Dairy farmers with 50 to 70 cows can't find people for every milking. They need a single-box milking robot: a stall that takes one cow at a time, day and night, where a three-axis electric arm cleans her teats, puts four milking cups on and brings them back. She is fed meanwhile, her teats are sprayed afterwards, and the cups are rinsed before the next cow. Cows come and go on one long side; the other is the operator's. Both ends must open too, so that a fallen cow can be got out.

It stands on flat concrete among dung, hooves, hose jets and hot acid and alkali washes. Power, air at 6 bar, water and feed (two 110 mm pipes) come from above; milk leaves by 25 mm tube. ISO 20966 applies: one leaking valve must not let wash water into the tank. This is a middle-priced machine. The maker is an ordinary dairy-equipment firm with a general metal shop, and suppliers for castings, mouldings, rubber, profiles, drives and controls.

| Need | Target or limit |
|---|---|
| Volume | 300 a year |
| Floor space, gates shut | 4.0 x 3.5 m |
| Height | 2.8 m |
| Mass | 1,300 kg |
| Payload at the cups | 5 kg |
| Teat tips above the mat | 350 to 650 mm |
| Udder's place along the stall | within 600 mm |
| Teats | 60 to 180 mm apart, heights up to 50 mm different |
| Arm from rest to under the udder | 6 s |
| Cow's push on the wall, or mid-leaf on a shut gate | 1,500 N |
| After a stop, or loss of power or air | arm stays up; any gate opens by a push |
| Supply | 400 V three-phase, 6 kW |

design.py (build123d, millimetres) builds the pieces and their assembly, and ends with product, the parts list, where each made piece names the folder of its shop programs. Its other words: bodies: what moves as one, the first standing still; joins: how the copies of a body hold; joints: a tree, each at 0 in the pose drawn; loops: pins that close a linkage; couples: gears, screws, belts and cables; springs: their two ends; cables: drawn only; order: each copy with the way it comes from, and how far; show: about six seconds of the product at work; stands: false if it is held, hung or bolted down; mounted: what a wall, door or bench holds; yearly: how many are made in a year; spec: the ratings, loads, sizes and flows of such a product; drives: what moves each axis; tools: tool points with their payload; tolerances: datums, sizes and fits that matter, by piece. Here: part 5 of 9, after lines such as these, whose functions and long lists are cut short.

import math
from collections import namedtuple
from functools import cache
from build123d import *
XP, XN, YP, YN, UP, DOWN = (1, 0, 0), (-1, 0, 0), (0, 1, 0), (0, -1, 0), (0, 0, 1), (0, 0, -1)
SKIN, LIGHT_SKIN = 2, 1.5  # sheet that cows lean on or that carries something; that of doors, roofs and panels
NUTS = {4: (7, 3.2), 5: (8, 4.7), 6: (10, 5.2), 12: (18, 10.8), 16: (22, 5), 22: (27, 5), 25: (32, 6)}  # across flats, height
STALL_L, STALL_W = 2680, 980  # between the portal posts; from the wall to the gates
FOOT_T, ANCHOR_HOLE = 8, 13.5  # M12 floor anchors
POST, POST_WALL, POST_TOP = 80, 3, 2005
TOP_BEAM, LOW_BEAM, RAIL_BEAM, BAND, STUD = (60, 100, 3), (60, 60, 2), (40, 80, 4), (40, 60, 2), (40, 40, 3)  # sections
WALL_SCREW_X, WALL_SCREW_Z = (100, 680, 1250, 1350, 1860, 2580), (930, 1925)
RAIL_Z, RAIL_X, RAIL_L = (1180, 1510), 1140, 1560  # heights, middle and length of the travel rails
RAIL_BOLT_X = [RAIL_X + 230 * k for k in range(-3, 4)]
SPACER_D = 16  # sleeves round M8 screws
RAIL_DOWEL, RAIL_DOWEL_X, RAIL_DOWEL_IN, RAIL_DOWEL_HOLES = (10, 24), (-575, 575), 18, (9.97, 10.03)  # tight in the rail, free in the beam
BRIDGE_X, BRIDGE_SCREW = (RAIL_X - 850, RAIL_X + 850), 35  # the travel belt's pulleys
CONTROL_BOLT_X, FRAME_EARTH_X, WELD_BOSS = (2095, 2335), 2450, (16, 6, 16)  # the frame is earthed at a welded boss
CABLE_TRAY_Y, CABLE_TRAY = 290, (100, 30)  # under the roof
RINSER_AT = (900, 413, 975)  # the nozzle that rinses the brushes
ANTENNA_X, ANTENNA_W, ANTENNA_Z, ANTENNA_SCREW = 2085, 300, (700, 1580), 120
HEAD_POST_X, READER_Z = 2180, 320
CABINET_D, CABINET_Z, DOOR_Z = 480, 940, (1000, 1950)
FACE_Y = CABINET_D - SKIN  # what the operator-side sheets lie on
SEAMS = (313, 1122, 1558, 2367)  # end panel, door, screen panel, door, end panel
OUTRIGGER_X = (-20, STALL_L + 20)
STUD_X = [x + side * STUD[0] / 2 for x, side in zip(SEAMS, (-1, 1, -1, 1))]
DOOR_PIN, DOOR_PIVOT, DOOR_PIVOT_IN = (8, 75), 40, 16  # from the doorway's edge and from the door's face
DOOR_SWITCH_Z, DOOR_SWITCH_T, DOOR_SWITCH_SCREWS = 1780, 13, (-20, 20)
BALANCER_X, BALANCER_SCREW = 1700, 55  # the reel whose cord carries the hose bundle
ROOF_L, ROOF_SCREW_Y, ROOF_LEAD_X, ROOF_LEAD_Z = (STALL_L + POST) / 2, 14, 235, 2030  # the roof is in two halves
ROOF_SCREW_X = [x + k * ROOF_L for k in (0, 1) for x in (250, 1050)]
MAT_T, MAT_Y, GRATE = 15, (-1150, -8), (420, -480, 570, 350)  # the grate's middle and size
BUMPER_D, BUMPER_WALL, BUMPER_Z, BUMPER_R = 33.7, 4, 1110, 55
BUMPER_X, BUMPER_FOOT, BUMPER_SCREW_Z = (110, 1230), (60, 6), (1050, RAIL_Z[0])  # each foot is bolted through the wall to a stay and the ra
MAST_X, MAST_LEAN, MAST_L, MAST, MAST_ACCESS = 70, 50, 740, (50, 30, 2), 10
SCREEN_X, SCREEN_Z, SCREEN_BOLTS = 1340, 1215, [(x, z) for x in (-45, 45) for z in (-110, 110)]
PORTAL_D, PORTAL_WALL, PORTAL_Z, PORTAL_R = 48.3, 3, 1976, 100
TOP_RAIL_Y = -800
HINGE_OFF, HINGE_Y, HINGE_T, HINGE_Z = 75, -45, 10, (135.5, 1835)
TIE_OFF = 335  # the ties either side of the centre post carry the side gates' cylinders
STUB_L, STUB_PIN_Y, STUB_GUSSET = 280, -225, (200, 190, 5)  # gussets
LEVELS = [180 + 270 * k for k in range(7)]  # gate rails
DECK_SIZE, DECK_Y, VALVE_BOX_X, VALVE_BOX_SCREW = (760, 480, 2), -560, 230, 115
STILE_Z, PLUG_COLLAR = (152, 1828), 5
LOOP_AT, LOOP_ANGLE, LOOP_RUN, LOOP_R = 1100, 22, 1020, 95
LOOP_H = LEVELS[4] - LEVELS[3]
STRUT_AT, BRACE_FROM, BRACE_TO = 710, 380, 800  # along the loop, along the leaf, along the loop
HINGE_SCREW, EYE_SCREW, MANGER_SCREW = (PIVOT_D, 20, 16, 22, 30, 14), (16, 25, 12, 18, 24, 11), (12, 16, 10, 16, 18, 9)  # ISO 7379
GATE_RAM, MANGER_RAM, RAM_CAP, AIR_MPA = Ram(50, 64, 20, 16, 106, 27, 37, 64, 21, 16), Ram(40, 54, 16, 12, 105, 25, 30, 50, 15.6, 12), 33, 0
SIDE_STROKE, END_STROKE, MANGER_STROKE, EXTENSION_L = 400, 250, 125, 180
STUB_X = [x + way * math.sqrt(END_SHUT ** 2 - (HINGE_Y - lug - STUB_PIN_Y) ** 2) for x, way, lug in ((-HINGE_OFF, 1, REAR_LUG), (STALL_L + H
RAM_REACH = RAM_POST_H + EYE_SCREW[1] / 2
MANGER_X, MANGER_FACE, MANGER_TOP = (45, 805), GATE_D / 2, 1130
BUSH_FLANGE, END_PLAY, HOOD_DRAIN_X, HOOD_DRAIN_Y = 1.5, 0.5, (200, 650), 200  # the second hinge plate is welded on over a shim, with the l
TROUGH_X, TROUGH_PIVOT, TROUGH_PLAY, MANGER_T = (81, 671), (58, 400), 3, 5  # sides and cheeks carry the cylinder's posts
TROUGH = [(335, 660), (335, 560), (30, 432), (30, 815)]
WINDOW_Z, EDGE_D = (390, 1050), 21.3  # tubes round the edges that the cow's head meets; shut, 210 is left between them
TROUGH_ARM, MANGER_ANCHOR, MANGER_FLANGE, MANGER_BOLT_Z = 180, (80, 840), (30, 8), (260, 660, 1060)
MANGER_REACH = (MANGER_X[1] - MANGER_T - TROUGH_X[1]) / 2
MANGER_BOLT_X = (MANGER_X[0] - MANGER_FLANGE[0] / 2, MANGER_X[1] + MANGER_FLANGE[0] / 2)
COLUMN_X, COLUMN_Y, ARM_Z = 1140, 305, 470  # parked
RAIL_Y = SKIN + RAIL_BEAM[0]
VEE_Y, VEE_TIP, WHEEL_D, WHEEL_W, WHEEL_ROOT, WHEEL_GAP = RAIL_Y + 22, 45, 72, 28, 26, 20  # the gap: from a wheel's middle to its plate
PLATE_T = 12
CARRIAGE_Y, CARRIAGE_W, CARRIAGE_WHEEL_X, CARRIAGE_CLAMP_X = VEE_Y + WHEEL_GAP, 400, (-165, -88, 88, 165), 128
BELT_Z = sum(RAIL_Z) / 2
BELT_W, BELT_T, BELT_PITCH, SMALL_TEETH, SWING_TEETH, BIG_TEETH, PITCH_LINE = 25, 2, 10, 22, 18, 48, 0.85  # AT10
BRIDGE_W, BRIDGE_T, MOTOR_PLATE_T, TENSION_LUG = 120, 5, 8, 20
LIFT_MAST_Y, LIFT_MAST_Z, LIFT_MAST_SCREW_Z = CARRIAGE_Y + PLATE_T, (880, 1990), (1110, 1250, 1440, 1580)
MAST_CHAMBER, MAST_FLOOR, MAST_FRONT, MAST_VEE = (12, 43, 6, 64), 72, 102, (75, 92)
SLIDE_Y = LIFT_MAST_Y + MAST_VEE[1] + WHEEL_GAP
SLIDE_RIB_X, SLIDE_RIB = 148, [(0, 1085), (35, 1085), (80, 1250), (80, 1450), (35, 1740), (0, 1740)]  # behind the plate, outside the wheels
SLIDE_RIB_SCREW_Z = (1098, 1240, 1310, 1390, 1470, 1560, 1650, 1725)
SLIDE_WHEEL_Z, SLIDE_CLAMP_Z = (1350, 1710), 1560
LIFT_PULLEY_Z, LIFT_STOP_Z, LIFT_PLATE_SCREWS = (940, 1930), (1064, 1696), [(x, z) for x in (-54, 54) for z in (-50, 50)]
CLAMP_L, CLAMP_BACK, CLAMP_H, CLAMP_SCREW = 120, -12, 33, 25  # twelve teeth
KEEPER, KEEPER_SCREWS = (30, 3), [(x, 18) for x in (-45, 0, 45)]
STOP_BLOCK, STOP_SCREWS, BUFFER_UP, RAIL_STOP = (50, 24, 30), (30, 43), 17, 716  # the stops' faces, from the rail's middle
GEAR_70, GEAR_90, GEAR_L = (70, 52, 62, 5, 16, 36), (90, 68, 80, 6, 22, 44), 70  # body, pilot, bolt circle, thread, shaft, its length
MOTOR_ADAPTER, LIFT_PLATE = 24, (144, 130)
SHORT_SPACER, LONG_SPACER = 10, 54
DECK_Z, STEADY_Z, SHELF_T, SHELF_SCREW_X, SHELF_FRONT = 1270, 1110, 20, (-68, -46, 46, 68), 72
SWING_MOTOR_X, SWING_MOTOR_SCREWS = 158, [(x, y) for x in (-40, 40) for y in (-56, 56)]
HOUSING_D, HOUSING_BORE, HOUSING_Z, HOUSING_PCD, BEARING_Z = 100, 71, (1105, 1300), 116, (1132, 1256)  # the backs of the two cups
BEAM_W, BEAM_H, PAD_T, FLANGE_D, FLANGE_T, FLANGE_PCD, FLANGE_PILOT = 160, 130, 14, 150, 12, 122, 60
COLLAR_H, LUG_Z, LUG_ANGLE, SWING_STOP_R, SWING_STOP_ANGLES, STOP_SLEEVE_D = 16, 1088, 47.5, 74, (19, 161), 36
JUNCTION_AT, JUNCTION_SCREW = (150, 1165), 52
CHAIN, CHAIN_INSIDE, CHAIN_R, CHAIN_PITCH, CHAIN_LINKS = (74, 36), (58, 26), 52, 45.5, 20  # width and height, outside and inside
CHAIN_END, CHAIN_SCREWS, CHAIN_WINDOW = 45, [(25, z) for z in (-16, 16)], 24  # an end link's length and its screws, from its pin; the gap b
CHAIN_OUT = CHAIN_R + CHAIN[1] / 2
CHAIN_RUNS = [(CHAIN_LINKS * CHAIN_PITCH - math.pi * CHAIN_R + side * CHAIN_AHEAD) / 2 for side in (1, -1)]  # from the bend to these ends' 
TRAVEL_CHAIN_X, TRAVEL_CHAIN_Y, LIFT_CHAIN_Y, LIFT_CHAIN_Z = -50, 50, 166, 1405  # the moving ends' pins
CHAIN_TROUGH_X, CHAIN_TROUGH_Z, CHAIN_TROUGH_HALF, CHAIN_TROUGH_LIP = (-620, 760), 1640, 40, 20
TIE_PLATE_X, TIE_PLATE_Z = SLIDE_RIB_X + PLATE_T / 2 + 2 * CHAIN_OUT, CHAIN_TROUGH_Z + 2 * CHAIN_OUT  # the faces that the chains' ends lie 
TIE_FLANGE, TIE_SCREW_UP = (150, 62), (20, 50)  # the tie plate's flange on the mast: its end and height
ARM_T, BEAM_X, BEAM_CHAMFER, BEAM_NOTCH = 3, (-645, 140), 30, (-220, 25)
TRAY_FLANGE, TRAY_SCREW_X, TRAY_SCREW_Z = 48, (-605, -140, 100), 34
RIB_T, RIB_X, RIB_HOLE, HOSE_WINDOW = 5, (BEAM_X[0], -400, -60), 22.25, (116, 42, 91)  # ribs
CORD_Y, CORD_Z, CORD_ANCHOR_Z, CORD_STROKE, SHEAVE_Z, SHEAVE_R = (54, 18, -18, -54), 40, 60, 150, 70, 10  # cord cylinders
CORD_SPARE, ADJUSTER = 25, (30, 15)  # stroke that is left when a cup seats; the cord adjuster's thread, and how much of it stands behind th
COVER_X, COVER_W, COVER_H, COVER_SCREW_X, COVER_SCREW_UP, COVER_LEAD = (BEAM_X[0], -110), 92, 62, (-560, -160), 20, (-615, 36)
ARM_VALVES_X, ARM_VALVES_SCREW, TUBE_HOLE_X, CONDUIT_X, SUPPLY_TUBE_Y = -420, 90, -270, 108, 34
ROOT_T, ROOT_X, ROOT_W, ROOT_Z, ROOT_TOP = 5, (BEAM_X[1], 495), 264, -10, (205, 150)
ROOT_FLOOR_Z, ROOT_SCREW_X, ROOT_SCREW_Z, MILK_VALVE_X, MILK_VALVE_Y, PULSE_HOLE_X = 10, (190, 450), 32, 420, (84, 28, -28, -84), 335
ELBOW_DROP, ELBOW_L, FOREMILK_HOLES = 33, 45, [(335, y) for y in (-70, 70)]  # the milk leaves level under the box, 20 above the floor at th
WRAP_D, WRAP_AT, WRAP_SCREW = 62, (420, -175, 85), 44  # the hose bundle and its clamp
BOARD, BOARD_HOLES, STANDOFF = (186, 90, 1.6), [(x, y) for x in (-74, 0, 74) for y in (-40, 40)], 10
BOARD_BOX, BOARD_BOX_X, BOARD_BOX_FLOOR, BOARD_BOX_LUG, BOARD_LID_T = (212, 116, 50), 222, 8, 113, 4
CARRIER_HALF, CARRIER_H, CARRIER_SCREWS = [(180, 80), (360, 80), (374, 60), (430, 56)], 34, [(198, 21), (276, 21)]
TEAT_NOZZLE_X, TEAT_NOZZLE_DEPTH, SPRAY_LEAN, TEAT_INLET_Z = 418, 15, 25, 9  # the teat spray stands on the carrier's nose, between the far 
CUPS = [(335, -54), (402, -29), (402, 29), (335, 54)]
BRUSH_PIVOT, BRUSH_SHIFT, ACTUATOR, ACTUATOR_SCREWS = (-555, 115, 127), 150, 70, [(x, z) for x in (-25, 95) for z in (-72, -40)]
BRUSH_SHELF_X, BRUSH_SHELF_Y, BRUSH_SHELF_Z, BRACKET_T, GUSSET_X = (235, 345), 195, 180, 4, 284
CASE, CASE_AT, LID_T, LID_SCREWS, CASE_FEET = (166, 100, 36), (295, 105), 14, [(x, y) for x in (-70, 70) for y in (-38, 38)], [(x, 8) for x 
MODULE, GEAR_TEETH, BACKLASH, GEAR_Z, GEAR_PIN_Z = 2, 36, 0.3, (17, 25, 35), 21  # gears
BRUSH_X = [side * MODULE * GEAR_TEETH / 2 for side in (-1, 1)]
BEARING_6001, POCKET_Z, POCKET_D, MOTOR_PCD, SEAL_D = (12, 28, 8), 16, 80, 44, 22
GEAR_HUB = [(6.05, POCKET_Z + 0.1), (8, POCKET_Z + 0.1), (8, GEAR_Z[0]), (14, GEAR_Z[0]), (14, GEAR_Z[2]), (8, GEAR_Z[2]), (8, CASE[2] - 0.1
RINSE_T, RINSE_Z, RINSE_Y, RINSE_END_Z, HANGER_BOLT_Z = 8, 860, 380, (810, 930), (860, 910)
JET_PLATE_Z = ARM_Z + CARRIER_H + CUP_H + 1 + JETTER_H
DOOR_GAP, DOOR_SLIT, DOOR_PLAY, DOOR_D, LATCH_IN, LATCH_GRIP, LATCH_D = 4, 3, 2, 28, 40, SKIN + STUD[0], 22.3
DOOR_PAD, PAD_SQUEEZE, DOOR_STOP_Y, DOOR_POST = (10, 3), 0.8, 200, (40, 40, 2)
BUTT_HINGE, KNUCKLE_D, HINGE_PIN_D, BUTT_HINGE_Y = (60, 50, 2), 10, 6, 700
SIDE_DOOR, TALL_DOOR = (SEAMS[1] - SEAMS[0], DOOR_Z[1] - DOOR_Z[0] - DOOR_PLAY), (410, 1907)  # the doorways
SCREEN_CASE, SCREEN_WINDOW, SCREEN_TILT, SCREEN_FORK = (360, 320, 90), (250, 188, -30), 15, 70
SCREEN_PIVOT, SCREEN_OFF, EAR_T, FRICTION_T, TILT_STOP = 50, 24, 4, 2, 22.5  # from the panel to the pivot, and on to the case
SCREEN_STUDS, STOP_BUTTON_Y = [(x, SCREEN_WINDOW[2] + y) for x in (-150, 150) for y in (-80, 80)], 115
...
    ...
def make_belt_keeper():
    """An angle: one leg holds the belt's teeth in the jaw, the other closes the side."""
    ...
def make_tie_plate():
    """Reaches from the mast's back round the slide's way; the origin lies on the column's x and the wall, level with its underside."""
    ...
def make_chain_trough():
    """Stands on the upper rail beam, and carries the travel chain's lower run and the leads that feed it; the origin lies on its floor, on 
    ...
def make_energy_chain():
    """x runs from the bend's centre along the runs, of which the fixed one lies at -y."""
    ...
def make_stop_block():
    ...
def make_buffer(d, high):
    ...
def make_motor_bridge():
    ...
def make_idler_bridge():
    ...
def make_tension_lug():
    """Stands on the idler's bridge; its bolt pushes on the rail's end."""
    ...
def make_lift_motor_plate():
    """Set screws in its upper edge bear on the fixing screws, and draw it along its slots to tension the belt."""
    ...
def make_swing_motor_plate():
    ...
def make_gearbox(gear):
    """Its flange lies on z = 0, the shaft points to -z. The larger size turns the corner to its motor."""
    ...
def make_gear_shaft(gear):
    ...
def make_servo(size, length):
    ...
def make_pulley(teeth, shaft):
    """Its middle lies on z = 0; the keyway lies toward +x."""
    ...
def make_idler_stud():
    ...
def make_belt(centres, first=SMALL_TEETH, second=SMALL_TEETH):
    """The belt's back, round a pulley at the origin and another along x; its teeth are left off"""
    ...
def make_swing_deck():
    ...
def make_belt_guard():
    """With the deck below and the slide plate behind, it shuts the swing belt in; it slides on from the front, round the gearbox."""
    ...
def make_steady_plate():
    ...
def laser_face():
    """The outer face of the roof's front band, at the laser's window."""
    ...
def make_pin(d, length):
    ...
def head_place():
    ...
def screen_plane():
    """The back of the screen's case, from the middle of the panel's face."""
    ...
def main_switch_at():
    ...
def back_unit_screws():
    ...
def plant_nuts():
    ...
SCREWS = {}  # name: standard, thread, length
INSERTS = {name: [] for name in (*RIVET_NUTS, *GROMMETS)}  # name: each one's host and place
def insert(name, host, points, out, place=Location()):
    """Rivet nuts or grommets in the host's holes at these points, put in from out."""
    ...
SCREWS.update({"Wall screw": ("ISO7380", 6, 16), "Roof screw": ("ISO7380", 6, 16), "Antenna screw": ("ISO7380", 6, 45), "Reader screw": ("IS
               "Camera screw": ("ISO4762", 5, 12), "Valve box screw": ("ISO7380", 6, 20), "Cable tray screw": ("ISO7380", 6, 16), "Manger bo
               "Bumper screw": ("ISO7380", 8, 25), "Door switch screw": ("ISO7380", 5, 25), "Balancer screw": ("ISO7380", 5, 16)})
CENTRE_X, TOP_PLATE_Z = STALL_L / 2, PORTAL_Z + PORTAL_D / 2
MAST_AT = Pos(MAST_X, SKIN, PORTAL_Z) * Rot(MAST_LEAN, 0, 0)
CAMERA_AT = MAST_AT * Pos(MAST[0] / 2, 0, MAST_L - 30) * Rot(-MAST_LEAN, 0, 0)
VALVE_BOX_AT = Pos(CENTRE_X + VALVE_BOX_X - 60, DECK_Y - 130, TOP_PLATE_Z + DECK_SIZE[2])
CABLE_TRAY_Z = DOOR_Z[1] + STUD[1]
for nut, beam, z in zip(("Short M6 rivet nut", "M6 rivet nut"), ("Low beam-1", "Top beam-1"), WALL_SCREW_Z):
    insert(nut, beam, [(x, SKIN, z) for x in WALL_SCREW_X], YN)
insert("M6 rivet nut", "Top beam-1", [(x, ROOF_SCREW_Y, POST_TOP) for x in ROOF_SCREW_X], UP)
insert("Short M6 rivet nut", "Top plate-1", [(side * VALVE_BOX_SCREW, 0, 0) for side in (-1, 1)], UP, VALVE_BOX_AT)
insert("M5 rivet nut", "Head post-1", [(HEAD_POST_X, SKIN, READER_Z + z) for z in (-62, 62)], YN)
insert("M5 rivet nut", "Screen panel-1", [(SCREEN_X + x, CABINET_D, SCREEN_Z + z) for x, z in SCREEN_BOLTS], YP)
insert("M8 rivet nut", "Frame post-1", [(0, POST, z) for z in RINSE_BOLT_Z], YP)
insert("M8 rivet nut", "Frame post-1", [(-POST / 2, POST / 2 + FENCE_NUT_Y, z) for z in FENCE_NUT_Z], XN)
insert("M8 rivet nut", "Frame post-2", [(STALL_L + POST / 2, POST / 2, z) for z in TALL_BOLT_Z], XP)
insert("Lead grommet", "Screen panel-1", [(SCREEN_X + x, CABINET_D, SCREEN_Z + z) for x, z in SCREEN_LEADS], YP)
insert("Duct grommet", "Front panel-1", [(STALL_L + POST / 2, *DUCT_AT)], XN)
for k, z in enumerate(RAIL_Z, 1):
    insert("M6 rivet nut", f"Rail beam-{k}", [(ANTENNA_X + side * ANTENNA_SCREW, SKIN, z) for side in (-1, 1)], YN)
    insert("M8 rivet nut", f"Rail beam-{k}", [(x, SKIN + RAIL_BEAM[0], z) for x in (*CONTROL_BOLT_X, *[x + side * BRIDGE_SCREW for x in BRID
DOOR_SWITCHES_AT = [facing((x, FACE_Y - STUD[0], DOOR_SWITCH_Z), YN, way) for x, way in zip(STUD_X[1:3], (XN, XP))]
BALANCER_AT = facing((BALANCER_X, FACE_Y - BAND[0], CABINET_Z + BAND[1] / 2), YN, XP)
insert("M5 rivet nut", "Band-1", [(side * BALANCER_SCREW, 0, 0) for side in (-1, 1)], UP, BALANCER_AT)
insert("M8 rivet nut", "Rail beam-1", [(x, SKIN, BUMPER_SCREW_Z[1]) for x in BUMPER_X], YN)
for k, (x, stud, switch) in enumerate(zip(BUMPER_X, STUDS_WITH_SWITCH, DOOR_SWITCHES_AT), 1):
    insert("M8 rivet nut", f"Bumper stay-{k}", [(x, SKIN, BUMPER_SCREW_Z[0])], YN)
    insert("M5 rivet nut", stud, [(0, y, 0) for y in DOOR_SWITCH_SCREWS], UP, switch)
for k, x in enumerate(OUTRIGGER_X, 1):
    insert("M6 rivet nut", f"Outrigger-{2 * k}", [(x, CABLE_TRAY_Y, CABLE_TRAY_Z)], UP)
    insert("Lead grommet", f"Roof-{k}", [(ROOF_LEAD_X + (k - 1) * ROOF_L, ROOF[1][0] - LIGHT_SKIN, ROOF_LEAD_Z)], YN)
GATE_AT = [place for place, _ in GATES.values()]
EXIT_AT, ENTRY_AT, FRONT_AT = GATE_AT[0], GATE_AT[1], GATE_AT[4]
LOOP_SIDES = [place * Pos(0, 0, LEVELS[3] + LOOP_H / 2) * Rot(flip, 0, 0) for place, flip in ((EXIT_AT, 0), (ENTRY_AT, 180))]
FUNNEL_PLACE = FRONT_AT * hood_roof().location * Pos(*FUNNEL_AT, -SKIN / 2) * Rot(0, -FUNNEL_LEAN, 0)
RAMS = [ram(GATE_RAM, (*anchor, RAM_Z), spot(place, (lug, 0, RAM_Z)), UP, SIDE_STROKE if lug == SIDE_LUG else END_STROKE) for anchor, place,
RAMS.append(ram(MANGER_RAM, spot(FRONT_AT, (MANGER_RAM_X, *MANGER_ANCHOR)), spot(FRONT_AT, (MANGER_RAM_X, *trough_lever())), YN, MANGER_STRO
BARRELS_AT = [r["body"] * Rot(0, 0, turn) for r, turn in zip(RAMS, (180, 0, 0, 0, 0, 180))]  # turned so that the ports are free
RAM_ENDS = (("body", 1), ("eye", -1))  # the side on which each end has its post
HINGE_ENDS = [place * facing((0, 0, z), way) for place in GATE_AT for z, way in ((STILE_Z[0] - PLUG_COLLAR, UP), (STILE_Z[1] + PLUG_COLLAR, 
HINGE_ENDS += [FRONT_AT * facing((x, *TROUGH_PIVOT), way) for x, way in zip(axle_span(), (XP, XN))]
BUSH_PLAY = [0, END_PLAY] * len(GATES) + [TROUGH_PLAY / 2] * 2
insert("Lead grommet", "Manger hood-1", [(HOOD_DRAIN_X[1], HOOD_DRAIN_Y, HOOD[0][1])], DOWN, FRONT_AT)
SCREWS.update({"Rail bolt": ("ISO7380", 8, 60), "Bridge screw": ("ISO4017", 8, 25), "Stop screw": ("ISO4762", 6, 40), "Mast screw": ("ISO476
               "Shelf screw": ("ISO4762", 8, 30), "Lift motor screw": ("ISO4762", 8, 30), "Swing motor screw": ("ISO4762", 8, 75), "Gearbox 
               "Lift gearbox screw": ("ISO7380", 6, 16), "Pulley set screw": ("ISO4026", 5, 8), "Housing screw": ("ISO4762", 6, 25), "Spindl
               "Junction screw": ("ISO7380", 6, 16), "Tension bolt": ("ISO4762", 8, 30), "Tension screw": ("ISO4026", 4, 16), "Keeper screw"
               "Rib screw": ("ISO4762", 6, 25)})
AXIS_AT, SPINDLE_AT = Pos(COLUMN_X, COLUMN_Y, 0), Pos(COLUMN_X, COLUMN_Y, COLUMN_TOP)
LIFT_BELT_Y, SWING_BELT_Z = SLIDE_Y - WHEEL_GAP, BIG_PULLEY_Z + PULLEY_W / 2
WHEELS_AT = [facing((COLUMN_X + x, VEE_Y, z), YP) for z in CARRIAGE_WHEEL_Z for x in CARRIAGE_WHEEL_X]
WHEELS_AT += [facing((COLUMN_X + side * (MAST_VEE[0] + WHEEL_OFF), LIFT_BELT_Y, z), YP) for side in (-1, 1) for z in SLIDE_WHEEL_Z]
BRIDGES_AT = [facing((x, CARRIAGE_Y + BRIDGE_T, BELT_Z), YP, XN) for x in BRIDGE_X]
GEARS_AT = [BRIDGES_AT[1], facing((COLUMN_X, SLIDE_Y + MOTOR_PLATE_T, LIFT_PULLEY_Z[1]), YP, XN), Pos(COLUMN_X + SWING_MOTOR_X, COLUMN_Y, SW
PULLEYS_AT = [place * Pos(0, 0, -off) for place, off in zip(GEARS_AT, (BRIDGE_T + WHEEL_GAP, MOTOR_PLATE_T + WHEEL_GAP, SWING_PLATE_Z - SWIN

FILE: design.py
SERVOS_AT = [GEARS_AT[0] * Pos(0, 0, GEAR_L + MOTOR_ADAPTER), GEARS_AT[1] * facing((-GEAR_90[0] / 2, 0, GEAR_L + GEAR_90[0] / 2), XN, YP), GEARS_AT[2] * Pos(0, 0, GEAR_L + MOTOR_ADAPTER)]
IDLERS_AT = [facing((BRIDGE_X[0], VEE_Y, BELT_Z), YP), facing((COLUMN_X, LIFT_BELT_Y, LIFT_PULLEY_Z[0]), YN)]
STOPS_AT = [facing((RAIL_X + side * RAIL_STOP, RAIL_Y + 32, RAIL_Z[1]), YP, (side, 0, 0)) for side in (-1, 1)]
STOPS_AT += [facing((COLUMN_X, LIFT_MAST_Y + MAST_FLOOR, z), YP, way) for z, way in zip(LIFT_STOP_Z, (DOWN, UP))]
CLAMPS_AT = [facing((COLUMN_X + CARRIAGE_CLAMP_X, CARRIAGE_Y, BELT_Z), YN, XP), facing((COLUMN_X, SLIDE_Y, SLIDE_CLAMP_Z), YN, DOWN)]
BEARINGS_AT = [AXIS_AT * facing((0, 0, z), way) for z, way in zip(BEARING_Z, (DOWN, UP))]
LUGS_AT = [facing((BRIDGE_X[0] + BRIDGE_W / 2, RAIL_Y + BRIDGE_T + TENSION_LUG / 2, z + side * TENSION_LUG), XN) for z, side in zip(RAIL_Z, (1, -1))]
SWING_STOPS_AT = [AXIS_AT * facing((*polar(SWING_STOP_R, a), STEADY_Z), DOWN) for a in SWING_STOP_ANGLES]
JUNCTION = Pos(COLUMN_X + JUNCTION_AT[0], SLIDE_Y + PLATE_T, JUNCTION_AT[1])
CHAINS_AT = [facing((COLUMN_X + TRAVEL_CHAIN_X - CHAIN_RUNS[1], TRAVEL_CHAIN_Y, CHAIN_TROUGH_Z + CHAIN_OUT), YN, XP),
             facing((COLUMN_X + TIE_PLATE_X - CHAIN_OUT, LIFT_CHAIN_Y, LIFT_CHAIN_Z - CHAIN_RUNS[1]), YN, UP)]  # travel, lift
CHAIN_ENDS_AT = [place * facing((run, side * CHAIN_OUT, 0), (0, -side, 0), XP) for place in CHAINS_AT for side, run in zip((-1, 1), CHAIN_RUNS)]  # on the trough, twice on the tie plate, and on the slide's rib

SCREWS.update({"Flange bolt": ("ISO4017", 8, 25), "Tray screw": ("ISO7380", 5, 14), "Cover screw": ("ISO7380", 5, 12), "Valve screw": ("ISO7380", 5, 16), "Board screw": ("ISO4762", 3, 6),
               "Guard screw": ("ISO7380", 4, 12), "Wrap screw": ("ISO7380", 5, 14), "Board box screw": ("ISO7380", 5, 16), "Board lid screw": ("ISO7380", 4, 14),
               "Carrier screw": ("ISO7380", 8, 20), "Laser screw": ("ISO7380", 4, 10), "Actuator screw": ("ISO4762", 6, 85), "Hub screw": ("ISO4762", 5, 12),
               "Case screw": ("ISO7380", 6, 16), "Lid screw": ("ISO4762", 5, 30), "Brush motor screw": ("ISO4762", 4, 25), "Brush screw": ("ISO7380", 5, 16),
               "Rinse bolt": ("ISO4017", 8, 25), "Hanger bolt": ("ISO4017", 8, 20)})
ARM_AT, HEAD_AT = Pos(COLUMN_X, COLUMN_Y, ARM_Z), head_place()
BRUSH_AT = ARM_AT * Pos(*BRUSH_PIVOT)
CASE_PLACE = BRUSH_AT * facing((*CASE_AT, BRUSH_SHELF_Z + CASE[1] / 2), XP, YP)
SHAFTS_AT = [CASE_PLACE * Pos(x, 0, 0) * Rot(0, 0, turn) for x, turn in zip(BRUSH_X, (0, 180 / GEAR_TEETH))]
BRUSH_BEARINGS_AT = [place * Pos(0, 0, z) for place in SHAFTS_AT for z in (GEAR_HUB[0][1] - BEARING_6001[2], GEAR_HUB[-1][1])]  # against the gear's hub; the shaft floats between case and lid
CUPS_AT = [HEAD_AT * Pos(x, y, CARRIER_H) * Rot(0, 0, turn) for (x, y), turn in zip(CUPS, (0, -10, 10, 0))]
CORDS_AT = [ARM_AT * facing((RIB_X[1] + RIB_T, y, CORD_Z), XN, YP) for y in CORD_Y]
RODS_AT = [place * Pos(0, 0, CORD_SPARE) for place in CORDS_AT]
MILK_VALVES_AT = [ARM_AT * Pos(MILK_VALVE_X, y, ROOT_FLOOR_Z + ARM_T) for y in MILK_VALVE_Y]
LASER_AT = HEAD_AT * laser_face().location * Pos(0, 0, -SKIN)
BOARD_BOX_AT = ARM_AT * facing((BOARD_BOX_X, 0, ROOT_FLOOR_Z + ARM_T), UP, YP)
BOARD_AT = BOARD_BOX_AT * Pos(0, 0, BOARD_BOX_FLOOR + STANDOFF)
TEAT_NOZZLE_AT = HEAD_AT * Pos(TEAT_NOZZLE_X, 0, CARRIER_H)
WRAP_SCREWS = [(WRAP_AT[0] + side * WRAP_SCREW, WRAP_AT[2]) for side in (-1, 1)]
JETS_AT = HEAD_AT * Pos(0, 0, JET_PLATE_Z - ARM_Z)
RINSE_UNDER = RINSE_Z - STUD[1] / 2


def side_screws(name, points, half, place):
    return [s for side in (-1, 1) for s in screws(name, [(x, side * half, z) for x, z in points], (0, side, 0), place)]


def side_nuts(host, points, half, place):
    for side in (-1, 1):
        insert("M5 rivet nut", host, [(x, side * half, z) for x, z in points], (0, side, 0), place)


side_nuts("Beam tray-1", [(x, TRAY_SCREW_Z) for x in TRAY_SCREW_X], BEAM_W / 2 - ARM_T, ARM_AT)
side_nuts("Root floor-1", [(x, ROOT_SCREW_Z) for x in ROOT_SCREW_X], ROOT_W / 2 - SKIN, ARM_AT)
for k, x in enumerate(COVER_SCREW_X, 1):
    side_nuts(f"Cover bracket-{k}", [(x, BEAM_H + COVER_SCREW_UP)], COVER_W / 2 - SKIN, ARM_AT)
insert("M5 rivet nut", "Beam-1", [(ARM_VALVES_X + side * ARM_VALVES_SCREW, 0, BEAM_H) for side in (-1, 1)], UP, ARM_AT)
insert("M6 rivet nut", "Beam-1", [(x, -ACTUATOR / 2, z) for x, z in ACTUATOR_SCREWS], YP, BRUSH_AT)
insert("Tube grommet", "Beam-1", [(CONDUIT_X, side * SUPPLY_TUBE_Y, BEAM_H) for side in (-1, 1)], UP, ARM_AT)
insert("Hose grommet", "Beam-1", [(TUBE_HOLE_X, 0, BEAM_H)], UP, ARM_AT)
insert("Hose grommet", "Root floor-1", [(x, y, ROOT_FLOOR_Z) for x, y in ((PULSE_HOLE_X, 0), *FOREMILK_HOLES)], DOWN, ARM_AT)
insert("M5 rivet nut", "Root floor-1", [(side * BOARD_BOX_LUG, 0, 0) for side in (-1, 1)], UP, BOARD_BOX_AT)
insert("M5 rivet nut", "Root cover-1", [(x, -ROOT_W / 2, z) for x, z in WRAP_SCREWS], YN, ARM_AT)
insert("Lead grommet", "Valve cover-1", [(COVER_LEAD[0], COVER_W / 2, BEAM_H + COVER_LEAD[1])], YP, ARM_AT)

SCREWS.update({"Screen bolt": ("ISO7380", 5, 14), "Control bolt": ("ISO4762", 8, 30), "Control lid screw": ("ISO7380", 5, 10), "Drive screw": ("ISO7380", 4, 8), "DIN rail screw": ("ISO7380", 4, 6),
               "Plant screw": ("ISO7380", 6, 20), "Dispenser screw": ("ISO7380", 6, 16), "Pump bolt": ("ISO4017", 8, 25), "Cabinet bolt": ("ISO4017", 8, 25),
               "Inlet screw": ("ISO7380", 6, 20), "Strap screw": ("ISO4762", 6, 16), "Earth screw": ("ISO4762", 6, 16), "Tilt screw": ("ISO4762", 6, 16)})
DOOR_MIDDLE_Z, TALL_MIDDLE_Z = DOOR_Z[0] + SIDE_DOOR[1] / 2, TALL_DOOR_Z + TALL_DOOR[1] / 2
SIDE_DOORS_AT = [facing(((SEAMS[k] + SEAMS[k + 1]) / 2, CABINET_D, DOOR_MIDDLE_Z), YN, way) for k, way in ((0, XP), (2, XN))]
TALL_DOORS_AT = [facing((x, y + TALL_DOOR[0] / 2, TALL_MIDDLE_Z), way, YN) for x, y, way in zip(TALL_X, TALL_DOOR_Y, (XP, XN))]
DOORS = dict(zip(("rear door", "front door", "inner tall door", "outer tall door"), zip(SIDE_DOORS_AT + TALL_DOORS_AT, [SIDE_DOOR[0]] * 2 + [TALL_DOOR[0]] * 2)))  # place, doorway's width
DOOR_ENDS = [place * facing((DOOR_PIVOT - SIDE_DOOR[0] / 2, side * SIDE_DOOR[1] / 2, DOOR_PIVOT_IN), (0, -side, 0)) for place in SIDE_DOORS_AT for side in (-1, 1)]
BUTT_HINGES_AT = [place * facing(((DOOR_GAP - TALL_DOOR[0]) / 2, side * BUTT_HINGE_Y, 0), DOWN, XP) for place in TALL_DOORS_AT for side in (-1, 1)]
DOOR_STOPS_AT = [place * Pos(w / 2, DOOR_STOP_Y, DOOR_D + DOOR_PAD[1] - PAD_SQUEEZE) * Rot(0, 0, 180) for place, w in DOORS.values()]
LATCHES_AT = [place * Pos(w / 2 - LATCH_IN, 0, 0) for place, w in DOORS.values()]
SCREEN_AT = Pos(SCREEN_X, CABINET_D, SCREEN_Z)
SCREEN_BACK_AT = SCREEN_AT * screen_plane().location
SCREEN_PIVOTS_AT = [SCREEN_BACK_AT * facing((side * SCREEN_FORK, 0, -SCREEN_OFF), (side, 0, 0), (0, side, 0)) for side in (-1, 1)]
SCREEN_FACE_AT = SCREEN_BACK_AT * facing((0, 0, SCREEN_CASE[2]), DOWN, XN)
STOP_BUTTON_AT = SCREEN_FACE_AT * facing((0, STOP_BUTTON_Y, 0), DOWN)
CONTROL_FACE = facing((CONTROL_AT[0], RAIL_Y + SHORT_SPACER + CONTROL_T, CONTROL_AT[1]), YP, XN)
CONTROL_WALLS_AT = [CONTROL_FACE * Rot(0, 0, turn) for turn in (0, 180)]
VENTS_AT = [place * facing((-CONTROL_BOX[0] / 2, -VENT_AT[0], VENT_AT[1]), XN, UP) for place in CONTROL_WALLS_AT]
ENTRIES_AT = [place * facing((0, -CONTROL_BOX[1] / 2, ENTRY_Z), YN, XP) for place in CONTROL_WALLS_AT]
RIM_FACE = CONTROL_FACE * Pos(0, 0, CONTROL_BOX[2] + ARM_T)
CONTROL_LID_AT = RIM_FACE * Pos(0, 0, NUTS[5][1])
HANDLE_AT = CONTROL_LID_AT * Pos(*main_switch_at()) * Pos(0, 0, SKIN)
DIN_AT = {name: [CONTROL_FACE * Pos(x, DIN_RAILS[rail], 0) for x in places] for name, (rail, places, *_) in DIN_UNITS.items()}
EARTHS_AT = [CONTROL_FACE * Pos(*EARTH_AT, 0), facing((FRAME_EARTH_X, SKIN + LOW_BEAM[0] + WELD_BOSS[2], WALL_SCREW_Z[0]), YP, XP), facing((PLANT_EARTH[0], PLANT_Y, PLANT_EARTH[1]), YN, XP)]
PLANT_AT = {name: [facing((x, PLANT_Y, z), YN, XP) for x, z in places] for name, (places, _) in PLANT_UNITS.items()}
TALL_FLOOR_Z, TALL_TOP = TALL_Z[0] + 20, TALL_Z[1] + TALL_T
RECEIVER_AT = Pos(RECEIVER_X, PLANT_Y - RECEIVER_OFF, 0)
STRAPS_AT = [RECEIVER_AT * Pos(0, 0, RING_Z[1] + (SEAT_T - STRAP[0]) / 2) * Rot(0, 0, turn) for turn in (0, 180)]

PUMPS_AT = [Pos(x, y, TALL_FLOOR_Z + FLOOR_T) for x, y in (MILK_PUMP_AT, VACUUM_PUMP_AT)]
INLET_SCREWS = [(INLET_AT[0] + side * INLET_SCREW, INLET_AT[1]) for side in (-1, 1)]
SPOUT_PLACE = Pos(SPOUT_AT[0], SKIN - LIGHT_SKIN / 2, SPOUT_AT[1]) * Rot(-SPOUT_LEAN, 0, 0)
BRANCH_AT = SPOUT_PLACE * Pos(0, 0, SPOUT_ENDS[1])
insert("M6 rivet nut", "Control plate-1", [(*EARTH_AT, 0)], UP, CONTROL_FACE)
insert("M6 rivet nut", "Plant plate-1", [(x, PLANT_Y, z) for x, z in plant_nuts()], YN)
insert("Short M6 rivet nut", "Tall roof-1", [(x, y, TALL_TOP) for x, y in INLET_SCREWS + FAN_SCREWS], UP)
insert("Duct grommet", "Inner tall side-1", [(TALL_X[0], *HOSE_DUCT)], XN)
TALL_FRONT_Y, TALL_BACK_Y = SKIN - LIGHT_SKIN, TALL_Y[1] - SKIN + LIGHT_SKIN
BACK_UNITS_AT = {name: facing((x, TALL_BACK_Y, z), YP, XN) for name, ((x, z), _) in BACK_UNITS.items()}
insert("M5 rivet nut", "Tall front-1", [(x, TALL_FRONT_Y, z) for x, z in FRONT_SCREWS], YN)
insert("M5 rivet nut", "Upper back-1", [(x, TALL_BACK_Y, z) for x, z in back_unit_screws()], YP)
insert("Floor grommet", "Tall floor-1", [(x, y, TALL_FLOOR_Z + FLOOR_T) for x, y in FLOOR_HOLES], UP)
for place in PUMPS_AT:
    insert("M8 rivet nut", "Tall floor-1", [(side * PUMP_SCREW, 0, 0) for side in (-1, 1)], UP, place)
for host, place in zip(("Chain trough-1", "Tie plate-1", "Tie plate-1"), CHAIN_ENDS_AT):
    insert("M5 rivet nut", host, [(x, y, 0) for x, y in CHAIN_SCREWS], UP, place)

if __name__ == "__main__":
    assembly = Compound(children=[
        *[place * make_rivet_nut("M5 rivet nut") for _, place in INSERTS["M5 rivet nut"]],  # M5 rivet nut
        *[place * make_rivet_nut("Short M6 rivet nut") for _, place in INSERTS["Short M6 rivet nut"]],  # Short M6 rivet nut
        *[place * make_rivet_nut("M6 rivet nut") for _, place in INSERTS["M6 rivet nut"]],  # M6 rivet nut
        *[place * make_rivet_nut("M8 rivet nut") for _, place in INSERTS["M8 rivet nut"]],  # M8 rivet nut
        *[place * make_grommet("Tube grommet") for _, place in INSERTS["Tube grommet"]],  # Tube grommet
        *[place * make_grommet("Lead grommet") for _, place in INSERTS["Lead grommet"]],  # Lead grommet
        *[place * make_grommet("Hose grommet") for _, place in INSERTS["Hose grommet"]],  # Hose grommet
        *[place * make_grommet("Duct grommet") for _, place in INSERTS["Duct grommet"]],  # Duct grommet
        *[place * make_grommet("Floor grommet") for _, place in INSERTS["Floor grommet"]],  # Floor grommet
        *[Pos(x, POST / 2, 0) * make_frame_foot() for x in (0, HEAD_POST_X, STALL_L)],  # Frame foot
        *[Pos(x, POST / 2, FOOT_T) * make_frame_post() for x in (0, STALL_L)],  # Frame post
        Pos(HEAD_POST_X, SKIN + LOW_BEAM[0] / 2, FOOT_T) * make_head_post(),  # Head post-1
        Pos(0, SKIN + TOP_BEAM[0] / 2, POST_TOP - TOP_BEAM[1] / 2) * make_top_beam(),  # Top beam-1
        Pos(0, SKIN + LOW_BEAM[0] / 2, WALL_SCREW_Z[0]) * make_low_beam(),  # Low beam-1
        *[Pos(0, SKIN + RAIL_BEAM[0] / 2, z) * make_rail_beam() for z in RAIL_Z],  # Rail beam
        *[facing((x, SKIN, z), YP) * make_sleeve(SPACER_D, 8.4, RAIL_BEAM[0] - RAIL_BEAM[2]) for z in RAIL_Z for x in RAIL_BOLT_X],  # Rail sleeve
        *[facing((x, POST, z + STUD[1] / 2), YP, way) * make_outrigger() for x in OUTRIGGER_X for z, way in ((CABINET_Z, XN), (DOOR_Z[1], XP))],  # Outrigger
        Pos(0, CABLE_TRAY_Y, CABLE_TRAY_Z) * make_cable_tray(),  # Cable tray-1
        *screws("Cable tray screw", [(x, CABLE_TRAY_Y, CABLE_TRAY_Z + SKIN) for x in OUTRIGGER_X], UP),  # Cable tray screw
        Pos(*RINSER_AT) * make_nozzle_bracket(),  # Nozzle bracket-1
        facing(RINSER_AT, DOWN) * make_spray_nozzle(),  # Spray nozzle-1
        Pos(0, FACE_Y - BAND[0] / 2, CABINET_Z + BAND[1] / 2) * make_band(),  # Band-1
        Pos(0, FACE_Y - STUD[0] / 2, DOOR_Z[1] + STUD[1] / 2) * make_lintel(),  # Lintel-1
        *[Pos(x, FACE_Y - STUD[0] / 2, DOOR_Z[0]) * make_stud() for x in STUD_X],  # Stud
        Pos(POST / 2, 0, 0) * make_sill(),  # Sill-1
        make_head_panel(),  # Head panel-1
        Pos(-POST / 2, FACE_Y, CABINET_Z) * make_rear_panel(),  # Rear panel-1
        Pos(STALL_L + POST / 2, FACE_Y, DOOR_Z[1]) * Rot(0, 180, 0) * make_front_panel(),  # Front panel-1
        Pos(SCREEN_X, FACE_Y, SCREEN_Z) * make_screen_panel(),  # Screen panel-1
        make_rear_wall(),  # Rear wall-1
        make_front_wall(),  # Front wall-1
        *screws("Wall screw", [(x, 0, z) for x in WALL_SCREW_X for z in WALL_SCREW_Z], YN),  # Wall screw
        Pos(0, 0, BUMPER_Z) * make_bumper_rail(),  # Bumper rail-1
        *[facing((x, 0, 0), YN, XP) * make_bumper_foot() for x in BUMPER_X],  # Bumper foot
        *[Pos(x, SKIN + STUD[0] / 2, 0) * make_bumper_stay() for x in BUMPER_X],  # Bumper stay
        *screws("Bumper screw", [(x, -BUMPER_FOOT[1], z) for x in BUMPER_X for z in BUMPER_SCREW_Z], YN),  # Bumper screw
        *[place * make_door_switch() for place in DOOR_SWITCHES_AT],  # Door switch
        *[s for place in DOOR_SWITCHES_AT for s in screws("Door switch screw", [(0, y, DOOR_SWITCH_T) for y in DOOR_SWITCH_SCREWS], UP, place)],  # Door switch screw
        BALANCER_AT * make_hose_balancer(),  # Hose balancer-1
        *screws("Balancer screw", [(side * BALANCER_SCREW, 0, 4) for side in (-1, 1)], UP, BALANCER_AT),  # Balancer screw
        *[Pos(x, 0, 0) * make_roof() for x in (0, ROOF_L)],  # Roof
        *[Pos(x, 0, 0) * make_gable() for x in (-POST / 2 - SKIN, STALL_L + POST / 2)],  # Gable
        *screws("Roof screw", [(x, ROOF_SCREW_Y, POST_TOP + LIGHT_SKIN) for x in ROOF_SCREW_X], UP),  # Roof screw
        MAST_AT * make_mast(),  # Mast-1
        CAMERA_AT * make_cow_camera(),  # Cow camera-1
        *screws("Camera screw", [(MAST[0] / 2 - MAST[2], 0, MAST_L - z) for z in (15, 45)], XN, MAST_AT),  # Camera screw
        Pos(ANTENNA_X, 0, 0) * make_tag_antenna(),  # Tag antenna-1
        *screws("Antenna screw", [(ANTENNA_X + side * ANTENNA_SCREW, -26, z) for side in (-1, 1) for z in RAIL_Z], YN),  # Antenna screw
        Pos(HEAD_POST_X, SKIN, READER_Z) * make_leg_reader(),  # Leg tag reader-1
        *screws("Reader screw", [(HEAD_POST_X, SKIN - 6, READER_Z + z) for z in (-62, 62)], YN),  # Reader screw
        make_floor_mat(),  # Floor mat-1
        Pos(*GRATE[:2], 0) * make_dung_grate(),  # Dung grate-1
        *[Pos(x, -STALL_W, 0) * make_portal_foot() for x in (0, STALL_L, CENTRE_X)],  # Portal foot
        *[Pos(x, -STALL_W, 0) * make_hoop() for x in (0, STALL_L)],  # Hoop
        Pos(CENTRE_X, -STALL_W, 0) * make_centre_post(),  # Centre post-1
        *[facing((x, -STALL_W, LEVELS[-1]), UP, YP) * make_hoop_brace() for x in (0, STALL_L)],  # Hoop brace
        Pos(0, TOP_RAIL_Y, PORTAL_Z) * make_top_rail(),  # Top rail-1
        *[facing((CENTRE_X + side * TIE_OFF, TOP_RAIL_Y, PORTAL_Z), UP, YP) * make_tie() for side in (-1, 1)],  # Tie
        *[facing((x, SKIN, PORTAL_Z), UP, YN) * make_stub() for x in STUB_X],  # Stub
        *[Pos(x + PORTAL_D / 2, SKIN, PORTAL_Z - STUB_GUSSET[2] / 2) * make_stub_gusset() for x in STUB_X],  # Stub gusset
        Pos(CENTRE_X, DECK_Y, TOP_PLATE_Z) * make_top_plate(),  # Top plate-1
        VALVE_BOX_AT * make_gate_valve_box(),  # Gate valve box-1
        *screws("Valve box screw", [(side * VALVE_BOX_SCREW, 0, 6) for side in (-1, 1)], UP, VALVE_BOX_AT),  # Valve box screw
        *[Pos(CENTRE_X, -STALL_W, z) * make_centre_hinge_plate() for z in HINGE_Z],  # Centre hinge plate
        *[facing((0, -STALL_W, z), UP, XN) * make_hoop_hinge_plate() for z in HINGE_Z],  # Hoop hinge plate
        *[facing((0, 0, z + HINGE_T), DOWN, XN) * make_post_hinge_plate() for z in HINGE_Z],  # Post hinge plate
        *[Pos(STALL_L, 0, z) * make_post_hinge_plate() for z in HINGE_Z],  # Post hinge plate
        *[place * Pos(0, 0, STILE_Z[0]) * make_side_stile() for place in GATE_AT[:2]],  # Side stile
        *[place * Pos(0, 0, STILE_Z[0]) * make_stile() for place in GATE_AT[2:]],  # Stile
        *[end * make_side_stile_plug() for end in HINGE_ENDS[:4]],  # Side stile plug
        *[end * make_stile_plug() for end in HINGE_ENDS[4:]],  # Stile plug
        *[end * Pos(0, 0, -BUSH_FLANGE - play) * make_hinge_bush() for end, play in zip(HINGE_ENDS, BUSH_PLAY)],  # Hinge bush
        *[end * Rot(180, 0, 0) * make_shoulder_screw(*HINGE_SCREW) for end in HINGE_ENDS],  # Hinge screw
        *[place * make_side_bow() for place in GATE_AT[:2]],  # Side bow
        *[place * make_rear_bow() for place in GATE_AT[2:4]],  # Rear bow
        FRONT_AT * make_front_bow(),  # Front bow-1
        *[EXIT_AT * Pos(0, 0, z) * make_side_rail() for z in LEVELS[1:6]],  # Side rail
        *[ENTRY_AT * Pos(0, 0, z) * make_side_rail() for z in LEVELS[1:3] + LEVELS[4:6]],  # Side rail
        ENTRY_AT * Pos(0, 0, LEVELS[3]) * make_rump_rail(),  # Rump rail-1
        *[place * Pos(0, 0, z) * make_rear_rail() for place in GATE_AT[2:4] for z in LEVELS[1:6]],  # Rear rail
        *[FRONT_AT * Pos(0, 0, z) * make_front_rail() for z in LEVELS[4:6]],  # Front rail
        *[side * Pos(LOOP_AT, 0, 0) * Rot(0, 0, -LOOP_ANGLE) * make_guide_loop() for side in LOOP_SIDES],  # Guide loop
        *[side * Pos(LOOP_AT, 0, 0) * facing(on_loop(STRUT_AT, -LOOP_H / 2), (*polar(1, 90 - LOOP_ANGLE), 0), UP) * make_loop_strut() for side in LOOP_SIDES],  # Loop strut
        *[side * Pos(BRACE_FROM, 0, z) * Rot(0, 0, brace_line()[1]) * make_loop_brace() for side in LOOP_SIDES for z in (-LOOP_H / 2, LOOP_H / 2)],  # Loop brace
        *[r[end] * facing((side * RAM_REACH, 0, 0), (-side, 0, 0)) * make_cylinder_post() for end, side in RAM_ENDS for r in RAMS[:5]],  # Cylinder post
        *[r[end] * facing((side * EYE_SCREW[1] / 2, 0, 0), (-side, 0, 0)) * make_shoulder_screw(*EYE_SCREW) for end, side in RAM_ENDS for r in RAMS[:5]],  # Eye screw
        *[RAMS[5][end] * facing((side * MANGER_REACH, 0, 0), (-side, 0, 0)) * make_manger_post() for end, side in RAM_ENDS],  # Manger post
        *[RAMS[5][end] * facing((side * MANGER_SCREW[1] / 2, 0, 0), (-side, 0, 0)) * make_shoulder_screw(*MANGER_SCREW) for end, side in RAM_ENDS],  # Manger eye screw
        *[place * make_gate_cylinder(GATE_RAM, SIDE_STROKE) for place in BARRELS_AT[:2]],  # Side gate cylinder
        *[r["piston"] * make_gate_piston(GATE_RAM, SIDE_STROKE) for r in RAMS[:2]],  # Side gate piston
        *[place * make_gate_cylinder(GATE_RAM, END_STROKE) for place in BARRELS_AT[2:5]],  # End gate cylinder
        *[r["piston"] * make_gate_piston(GATE_RAM, END_STROKE) for r in RAMS[2:5]],  # End gate piston
        *[r["shoulder"] * make_rod_extension() for r in RAMS[2:5]],  # Rod extension
        BARRELS_AT[5] * make_gate_cylinder(MANGER_RAM, MANGER_STROKE),  # Manger cylinder-1
        RAMS[5]["piston"] * make_gate_piston(MANGER_RAM, MANGER_STROKE),  # Manger piston-1
        *[r["eye"] * make_rod_eye(GATE_RAM) for r in RAMS[:5]],  # Rod eye
        RAMS[5]["eye"] * make_rod_eye(MANGER_RAM),  # Manger rod eye-1
        *[FRONT_AT * facing((x, MANGER_FACE + SKIN + MANGER_FLANGE[1], 0), YN, XP) * make_manger_flange() for x in MANGER_BOLT_X],  # Manger flange
        *screws("Manger bolt", [(x, MANGER_FACE, z) for x in MANGER_BOLT_X for z in MANGER_BOLT_Z], YN, FRONT_AT),  # Manger bolt
        FRONT_AT * facing((TROUGH_X[0] - EDGE_D, MANGER_FACE + SKIN + EDGE_D / 2, WINDOW_Z[1] + 1), XP) * make_window_rail(),  # Window rail-1
        FRONT_AT * facing((TROUGH_X[0] + MANGER_T, TROUGH[-1][0] + SKIN + EDGE_D / 2, TROUGH[-1][1] - 1), XP) * make_trough_lip(),  # Trough lip-1
        FRONT_AT * make_manger_face(),  # Manger face-1
        FRONT_AT * make_manger_hood(),  # Manger hood-1
        *[FRONT_AT * Pos(x, 0, 0) * make_manger_side() for x in (MANGER_X[0], MANGER_X[1] - MANGER_T)],  # Manger side
        *[FRONT_AT * facing((x, *TROUGH_PIVOT), XP, YP) * make_pivot_plate() for x in (MANGER_X[0] + MANGER_T, MANGER_X[1] - MANGER_T - HINGE_T)],  # Pivot plate
        FUNNEL_PLACE * make_feed_funnel(),  # Feed funnel-1
        FRONT_AT * make_trough(),  # Trough-1
        *[FRONT_AT * Pos(x, 0, 0) * make_trough_cheek() for x in (TROUGH_X[0], TROUGH_X[1] - MANGER_T)],  # Trough cheek
        FRONT_AT * facing((axle_span()[0] + PLUG_COLLAR, *TROUGH_PIVOT), XP) * make_trough_axle(),  # Trough axle-1
        *[Pos(RAIL_X, RAIL_Y, z) * Rot(0, flip, 0) * make_travel_rail() for z, flip in zip(RAIL_Z, (180, 0))],  # Travel rail
        *screws("Rail bolt", [(x, SKIN, z) for z in RAIL_Z for x in RAIL_BOLT_X], YN),  # Rail bolt
        *[facing((RAIL_X + x, RAIL_Y + RAIL_DOWEL_IN, z), YN) * make_pin(*RAIL_DOWEL) for z in RAIL_Z for x in RAIL_DOWEL_X],  # Rail dowel
        BRIDGES_AT[0] * make_idler_bridge(),  # Idler bridge-1
        BRIDGES_AT[1] * make_motor_bridge(),  # Motor bridge-1
        *screws("Bridge screw", [(x + side * BRIDGE_SCREW, RAIL_Y + BRIDGE_T, z) for x in BRIDGE_X for side in (-1, 1) for z in RAIL_Z], YP),  # Bridge screw
        *[place * make_tension_lug() for place in LUGS_AT],  # Tension lug

        *screws("Tension bolt", [(RAIL_X - RAIL_L / 2 - SCREWS["Tension bolt"][2], *spot(place)[1:]) for place in LUGS_AT], XN),  # Tension bolt
        facing((COLUMN_X, CARRIAGE_Y, BELT_Z), YN, XP) * make_carriage_plate(),  # Carriage plate-1
        Pos(COLUMN_X, LIFT_MAST_Y, 0) * make_lift_mast(),  # Lift mast-1
        *screws("Mast screw", [(COLUMN_X, CARRIAGE_Y, z) for z in LIFT_MAST_SCREW_Z], YN),  # Mast screw
        facing((COLUMN_X, SLIDE_Y, 0), YN, XP) * make_slide_plate(),  # Slide plate-1
        *[facing((COLUMN_X + side * SLIDE_RIB_X, SLIDE_Y, 0), XN, YN) * make_slide_rib() for side in (-1, 1)],  # Slide rib
        *screws("Rib screw", [(COLUMN_X + side * SLIDE_RIB_X, SLIDE_Y + PLATE_T, z) for side in (-1, 1) for z in SLIDE_RIB_SCREW_Z], YP),  # Rib screw
        Pos(COLUMN_X, LIFT_MAST_Y, LIFT_MAST_Z[0]) * make_idler_guard(),  # Idler guard-1
        *[place * make_guide_wheel() for place in WHEELS_AT],  # Guide wheel
        *[place * make_wheel_stud() for place in WHEELS_AT],  # Wheel stud
        *[place * Pos(0, 0, WHEEL_GAP + PLATE_T) * make_nut(12) for place in WHEELS_AT],  # Stud nut
        IDLERS_AT[0] * Pos(0, 0, WHEEL_GAP + BRIDGE_T) * make_nut(12),  # Stud nut-13
        *[place * make_pulley(SMALL_TEETH, 22.1) for place in IDLERS_AT],  # Idler pulley
        *[place * make_idler_stud() for place in IDLERS_AT],  # Idler stud
        *[place * make_belt_clamp() for place in CLAMPS_AT],  # Belt clamp
        *[place * Pos(0, *keeper_corner()) * Rot(180, 0, 0) * make_belt_keeper() for place in CLAMPS_AT],  # Belt keeper
        *[s for place in CLAMPS_AT for s in screws("Keeper screw", [(x, y, keeper_corner()[1]) for x, y in KEEPER_SCREWS], UP, place)],  # Keeper screw
        Pos(COLUMN_X, 0, TIE_PLATE_Z) * make_tie_plate(),  # Tie plate-1
        *screws("Keeper screw", [(COLUMN_X, LIFT_MAST_Y - ARM_T, TIE_PLATE_Z + z) for z in TIE_SCREW_UP], YN),  # Keeper screw
        Pos(COLUMN_X, TRAVEL_CHAIN_Y, CHAIN_TROUGH_Z) * make_chain_trough(),  # Chain trough-1
        *[place * make_energy_chain() for place in CHAINS_AT],  # Energy chain
        *[s for place in CHAIN_ENDS_AT for s in screws("Keeper screw", [(x, y, (CHAIN[1] - CHAIN_INSIDE[1]) / 2) for x, y in CHAIN_SCREWS], UP, place)],  # Keeper screw
        *[s for place in CLAMPS_AT for s in screws("Clamp screw", [(side * CLAMP_SCREW, 6, -PLATE_T) for side in (-1, 1)], DOWN, place)],  # Clamp screw
        *[place * make_stop_block() for place in STOPS_AT],  # Stop block
        *[s for place in STOPS_AT for s in screws("Stop screw", [(x, 0, STOP_BLOCK[2]) for x in STOP_SCREWS], UP, place)],  # Stop screw
        *[place * facing((0, 0, BUFFER_UP), XN) * make_buffer(20, 15) for place in STOPS_AT],  # End buffer
        facing((BRIDGE_X[0], VEE_Y, BELT_Z), YP, XP) * make_belt(BRIDGE_X[1] - BRIDGE_X[0]),  # Travel belt-1
        facing((COLUMN_X, LIFT_BELT_Y, LIFT_PULLEY_Z[0]), YP, UP) * make_belt(LIFT_PULLEY_Z[1] - LIFT_PULLEY_Z[0]),  # Lift belt-1
        AXIS_AT * Pos(0, 0, SWING_BELT_Z) * make_belt(SWING_MOTOR_X, BIG_TEETH, SWING_TEETH),  # Swing belt-1
        GEARS_AT[0] * make_gearbox(GEAR_70),  # Travel gearbox-1
        GEARS_AT[0] * make_gear_shaft(GEAR_70),  # Travel gear shaft-1
        SERVOS_AT[0] * make_servo(60, 125),  # Travel servo motor-1
        GEARS_AT[1] * make_gearbox(GEAR_90),  # Lift gearbox-1
        GEARS_AT[1] * make_gear_shaft(GEAR_90),  # Lift gear shaft-1
        SERVOS_AT[1] * make_servo(80, 180),  # Lift servo motor-1
        GEARS_AT[2] * make_gearbox(GEAR_70),  # Swing gearbox-1
        GEARS_AT[2] * make_gear_shaft(GEAR_70),  # Swing gear shaft-1
        SERVOS_AT[2] * make_servo(60, 125),  # Swing servo motor-1
        *[s for place, t in zip(GEARS_AT[::2], (BRIDGE_T, MOTOR_PLATE_T)) for s in screws("Gearbox screw", ring_of(GEAR_70[2], 4, z=-t), DOWN, place)],  # Gearbox screw
        *screws("Lift gearbox screw", ring_of(GEAR_90[2], 4, z=-MOTOR_PLATE_T), DOWN, GEARS_AT[1]),  # Lift gearbox screw
        PULLEYS_AT[0] * make_pulley(SMALL_TEETH, GEAR_70[4]),  # Travel pulley-1
        PULLEYS_AT[2] * make_pulley(SWING_TEETH, GEAR_70[4]),  # Swing drive pulley-1
        PULLEYS_AT[1] * make_pulley(SMALL_TEETH, GEAR_90[4]),  # Lift pulley-1
        *[s for place, gear in zip(PULLEYS_AT, (GEAR_70, GEAR_90, GEAR_70)) for s in screws("Pulley set screw", [(-gear[4] / 2 - 8, 0, 0)], XN, place)],  # Pulley set screw
        GEARS_AT[1] * make_lift_motor_plate(),  # Lift motor plate-1
        *[GEARS_AT[1] * Pos(x, y, -MOTOR_PLATE_T - SHORT_SPACER) * make_sleeve(SPACER_D, 8.4, SHORT_SPACER) for x, y in LIFT_PLATE_SCREWS],  # Short spacer
        *screws("Lift motor screw", [(x, y, 0) for x, y in LIFT_PLATE_SCREWS], UP, GEARS_AT[1]),  # Lift motor screw
        GEARS_AT[2] * make_swing_motor_plate(),  # Swing motor plate-1
        *[GEARS_AT[2] * Pos(x, y, -MOTOR_PLATE_T - LONG_SPACER) * make_sleeve(SPACER_D, 8.4, LONG_SPACER) for x, y in SWING_MOTOR_SCREWS],  # Long spacer
        *screws("Swing motor screw", [(x, y, 0) for x, y in SWING_MOTOR_SCREWS], UP, GEARS_AT[2]),  # Swing motor screw
        *screws("Tension screw", [(x, y + 20, -MOTOR_PLATE_T / 2) for x, y in LIFT_PLATE_SCREWS if y > 0], YP, GEARS_AT[1]),  # Tension screw
        *screws("Tension screw", [(x + 20, y, -MOTOR_PLATE_T / 2) for x, y in SWING_MOTOR_SCREWS if x > 0], XP, GEARS_AT[2]),  # Tension screw
        AXIS_AT * Pos(0, 0, DECK_Z) * make_swing_deck(),  # Swing deck-1
        AXIS_AT * Pos(0, 0, DECK_Z) * make_belt_guard(),  # Belt guard-1
        AXIS_AT * Pos(0, 0, STEADY_Z) * make_steady_plate(),  # Steady plate-1
        *screws("Shelf screw", [(COLUMN_X + x, SLIDE_Y, z + SHELF_T / 2) for z in (STEADY_Z, DECK_Z) for x in SHELF_SCREW_X], YN),  # Shelf screw
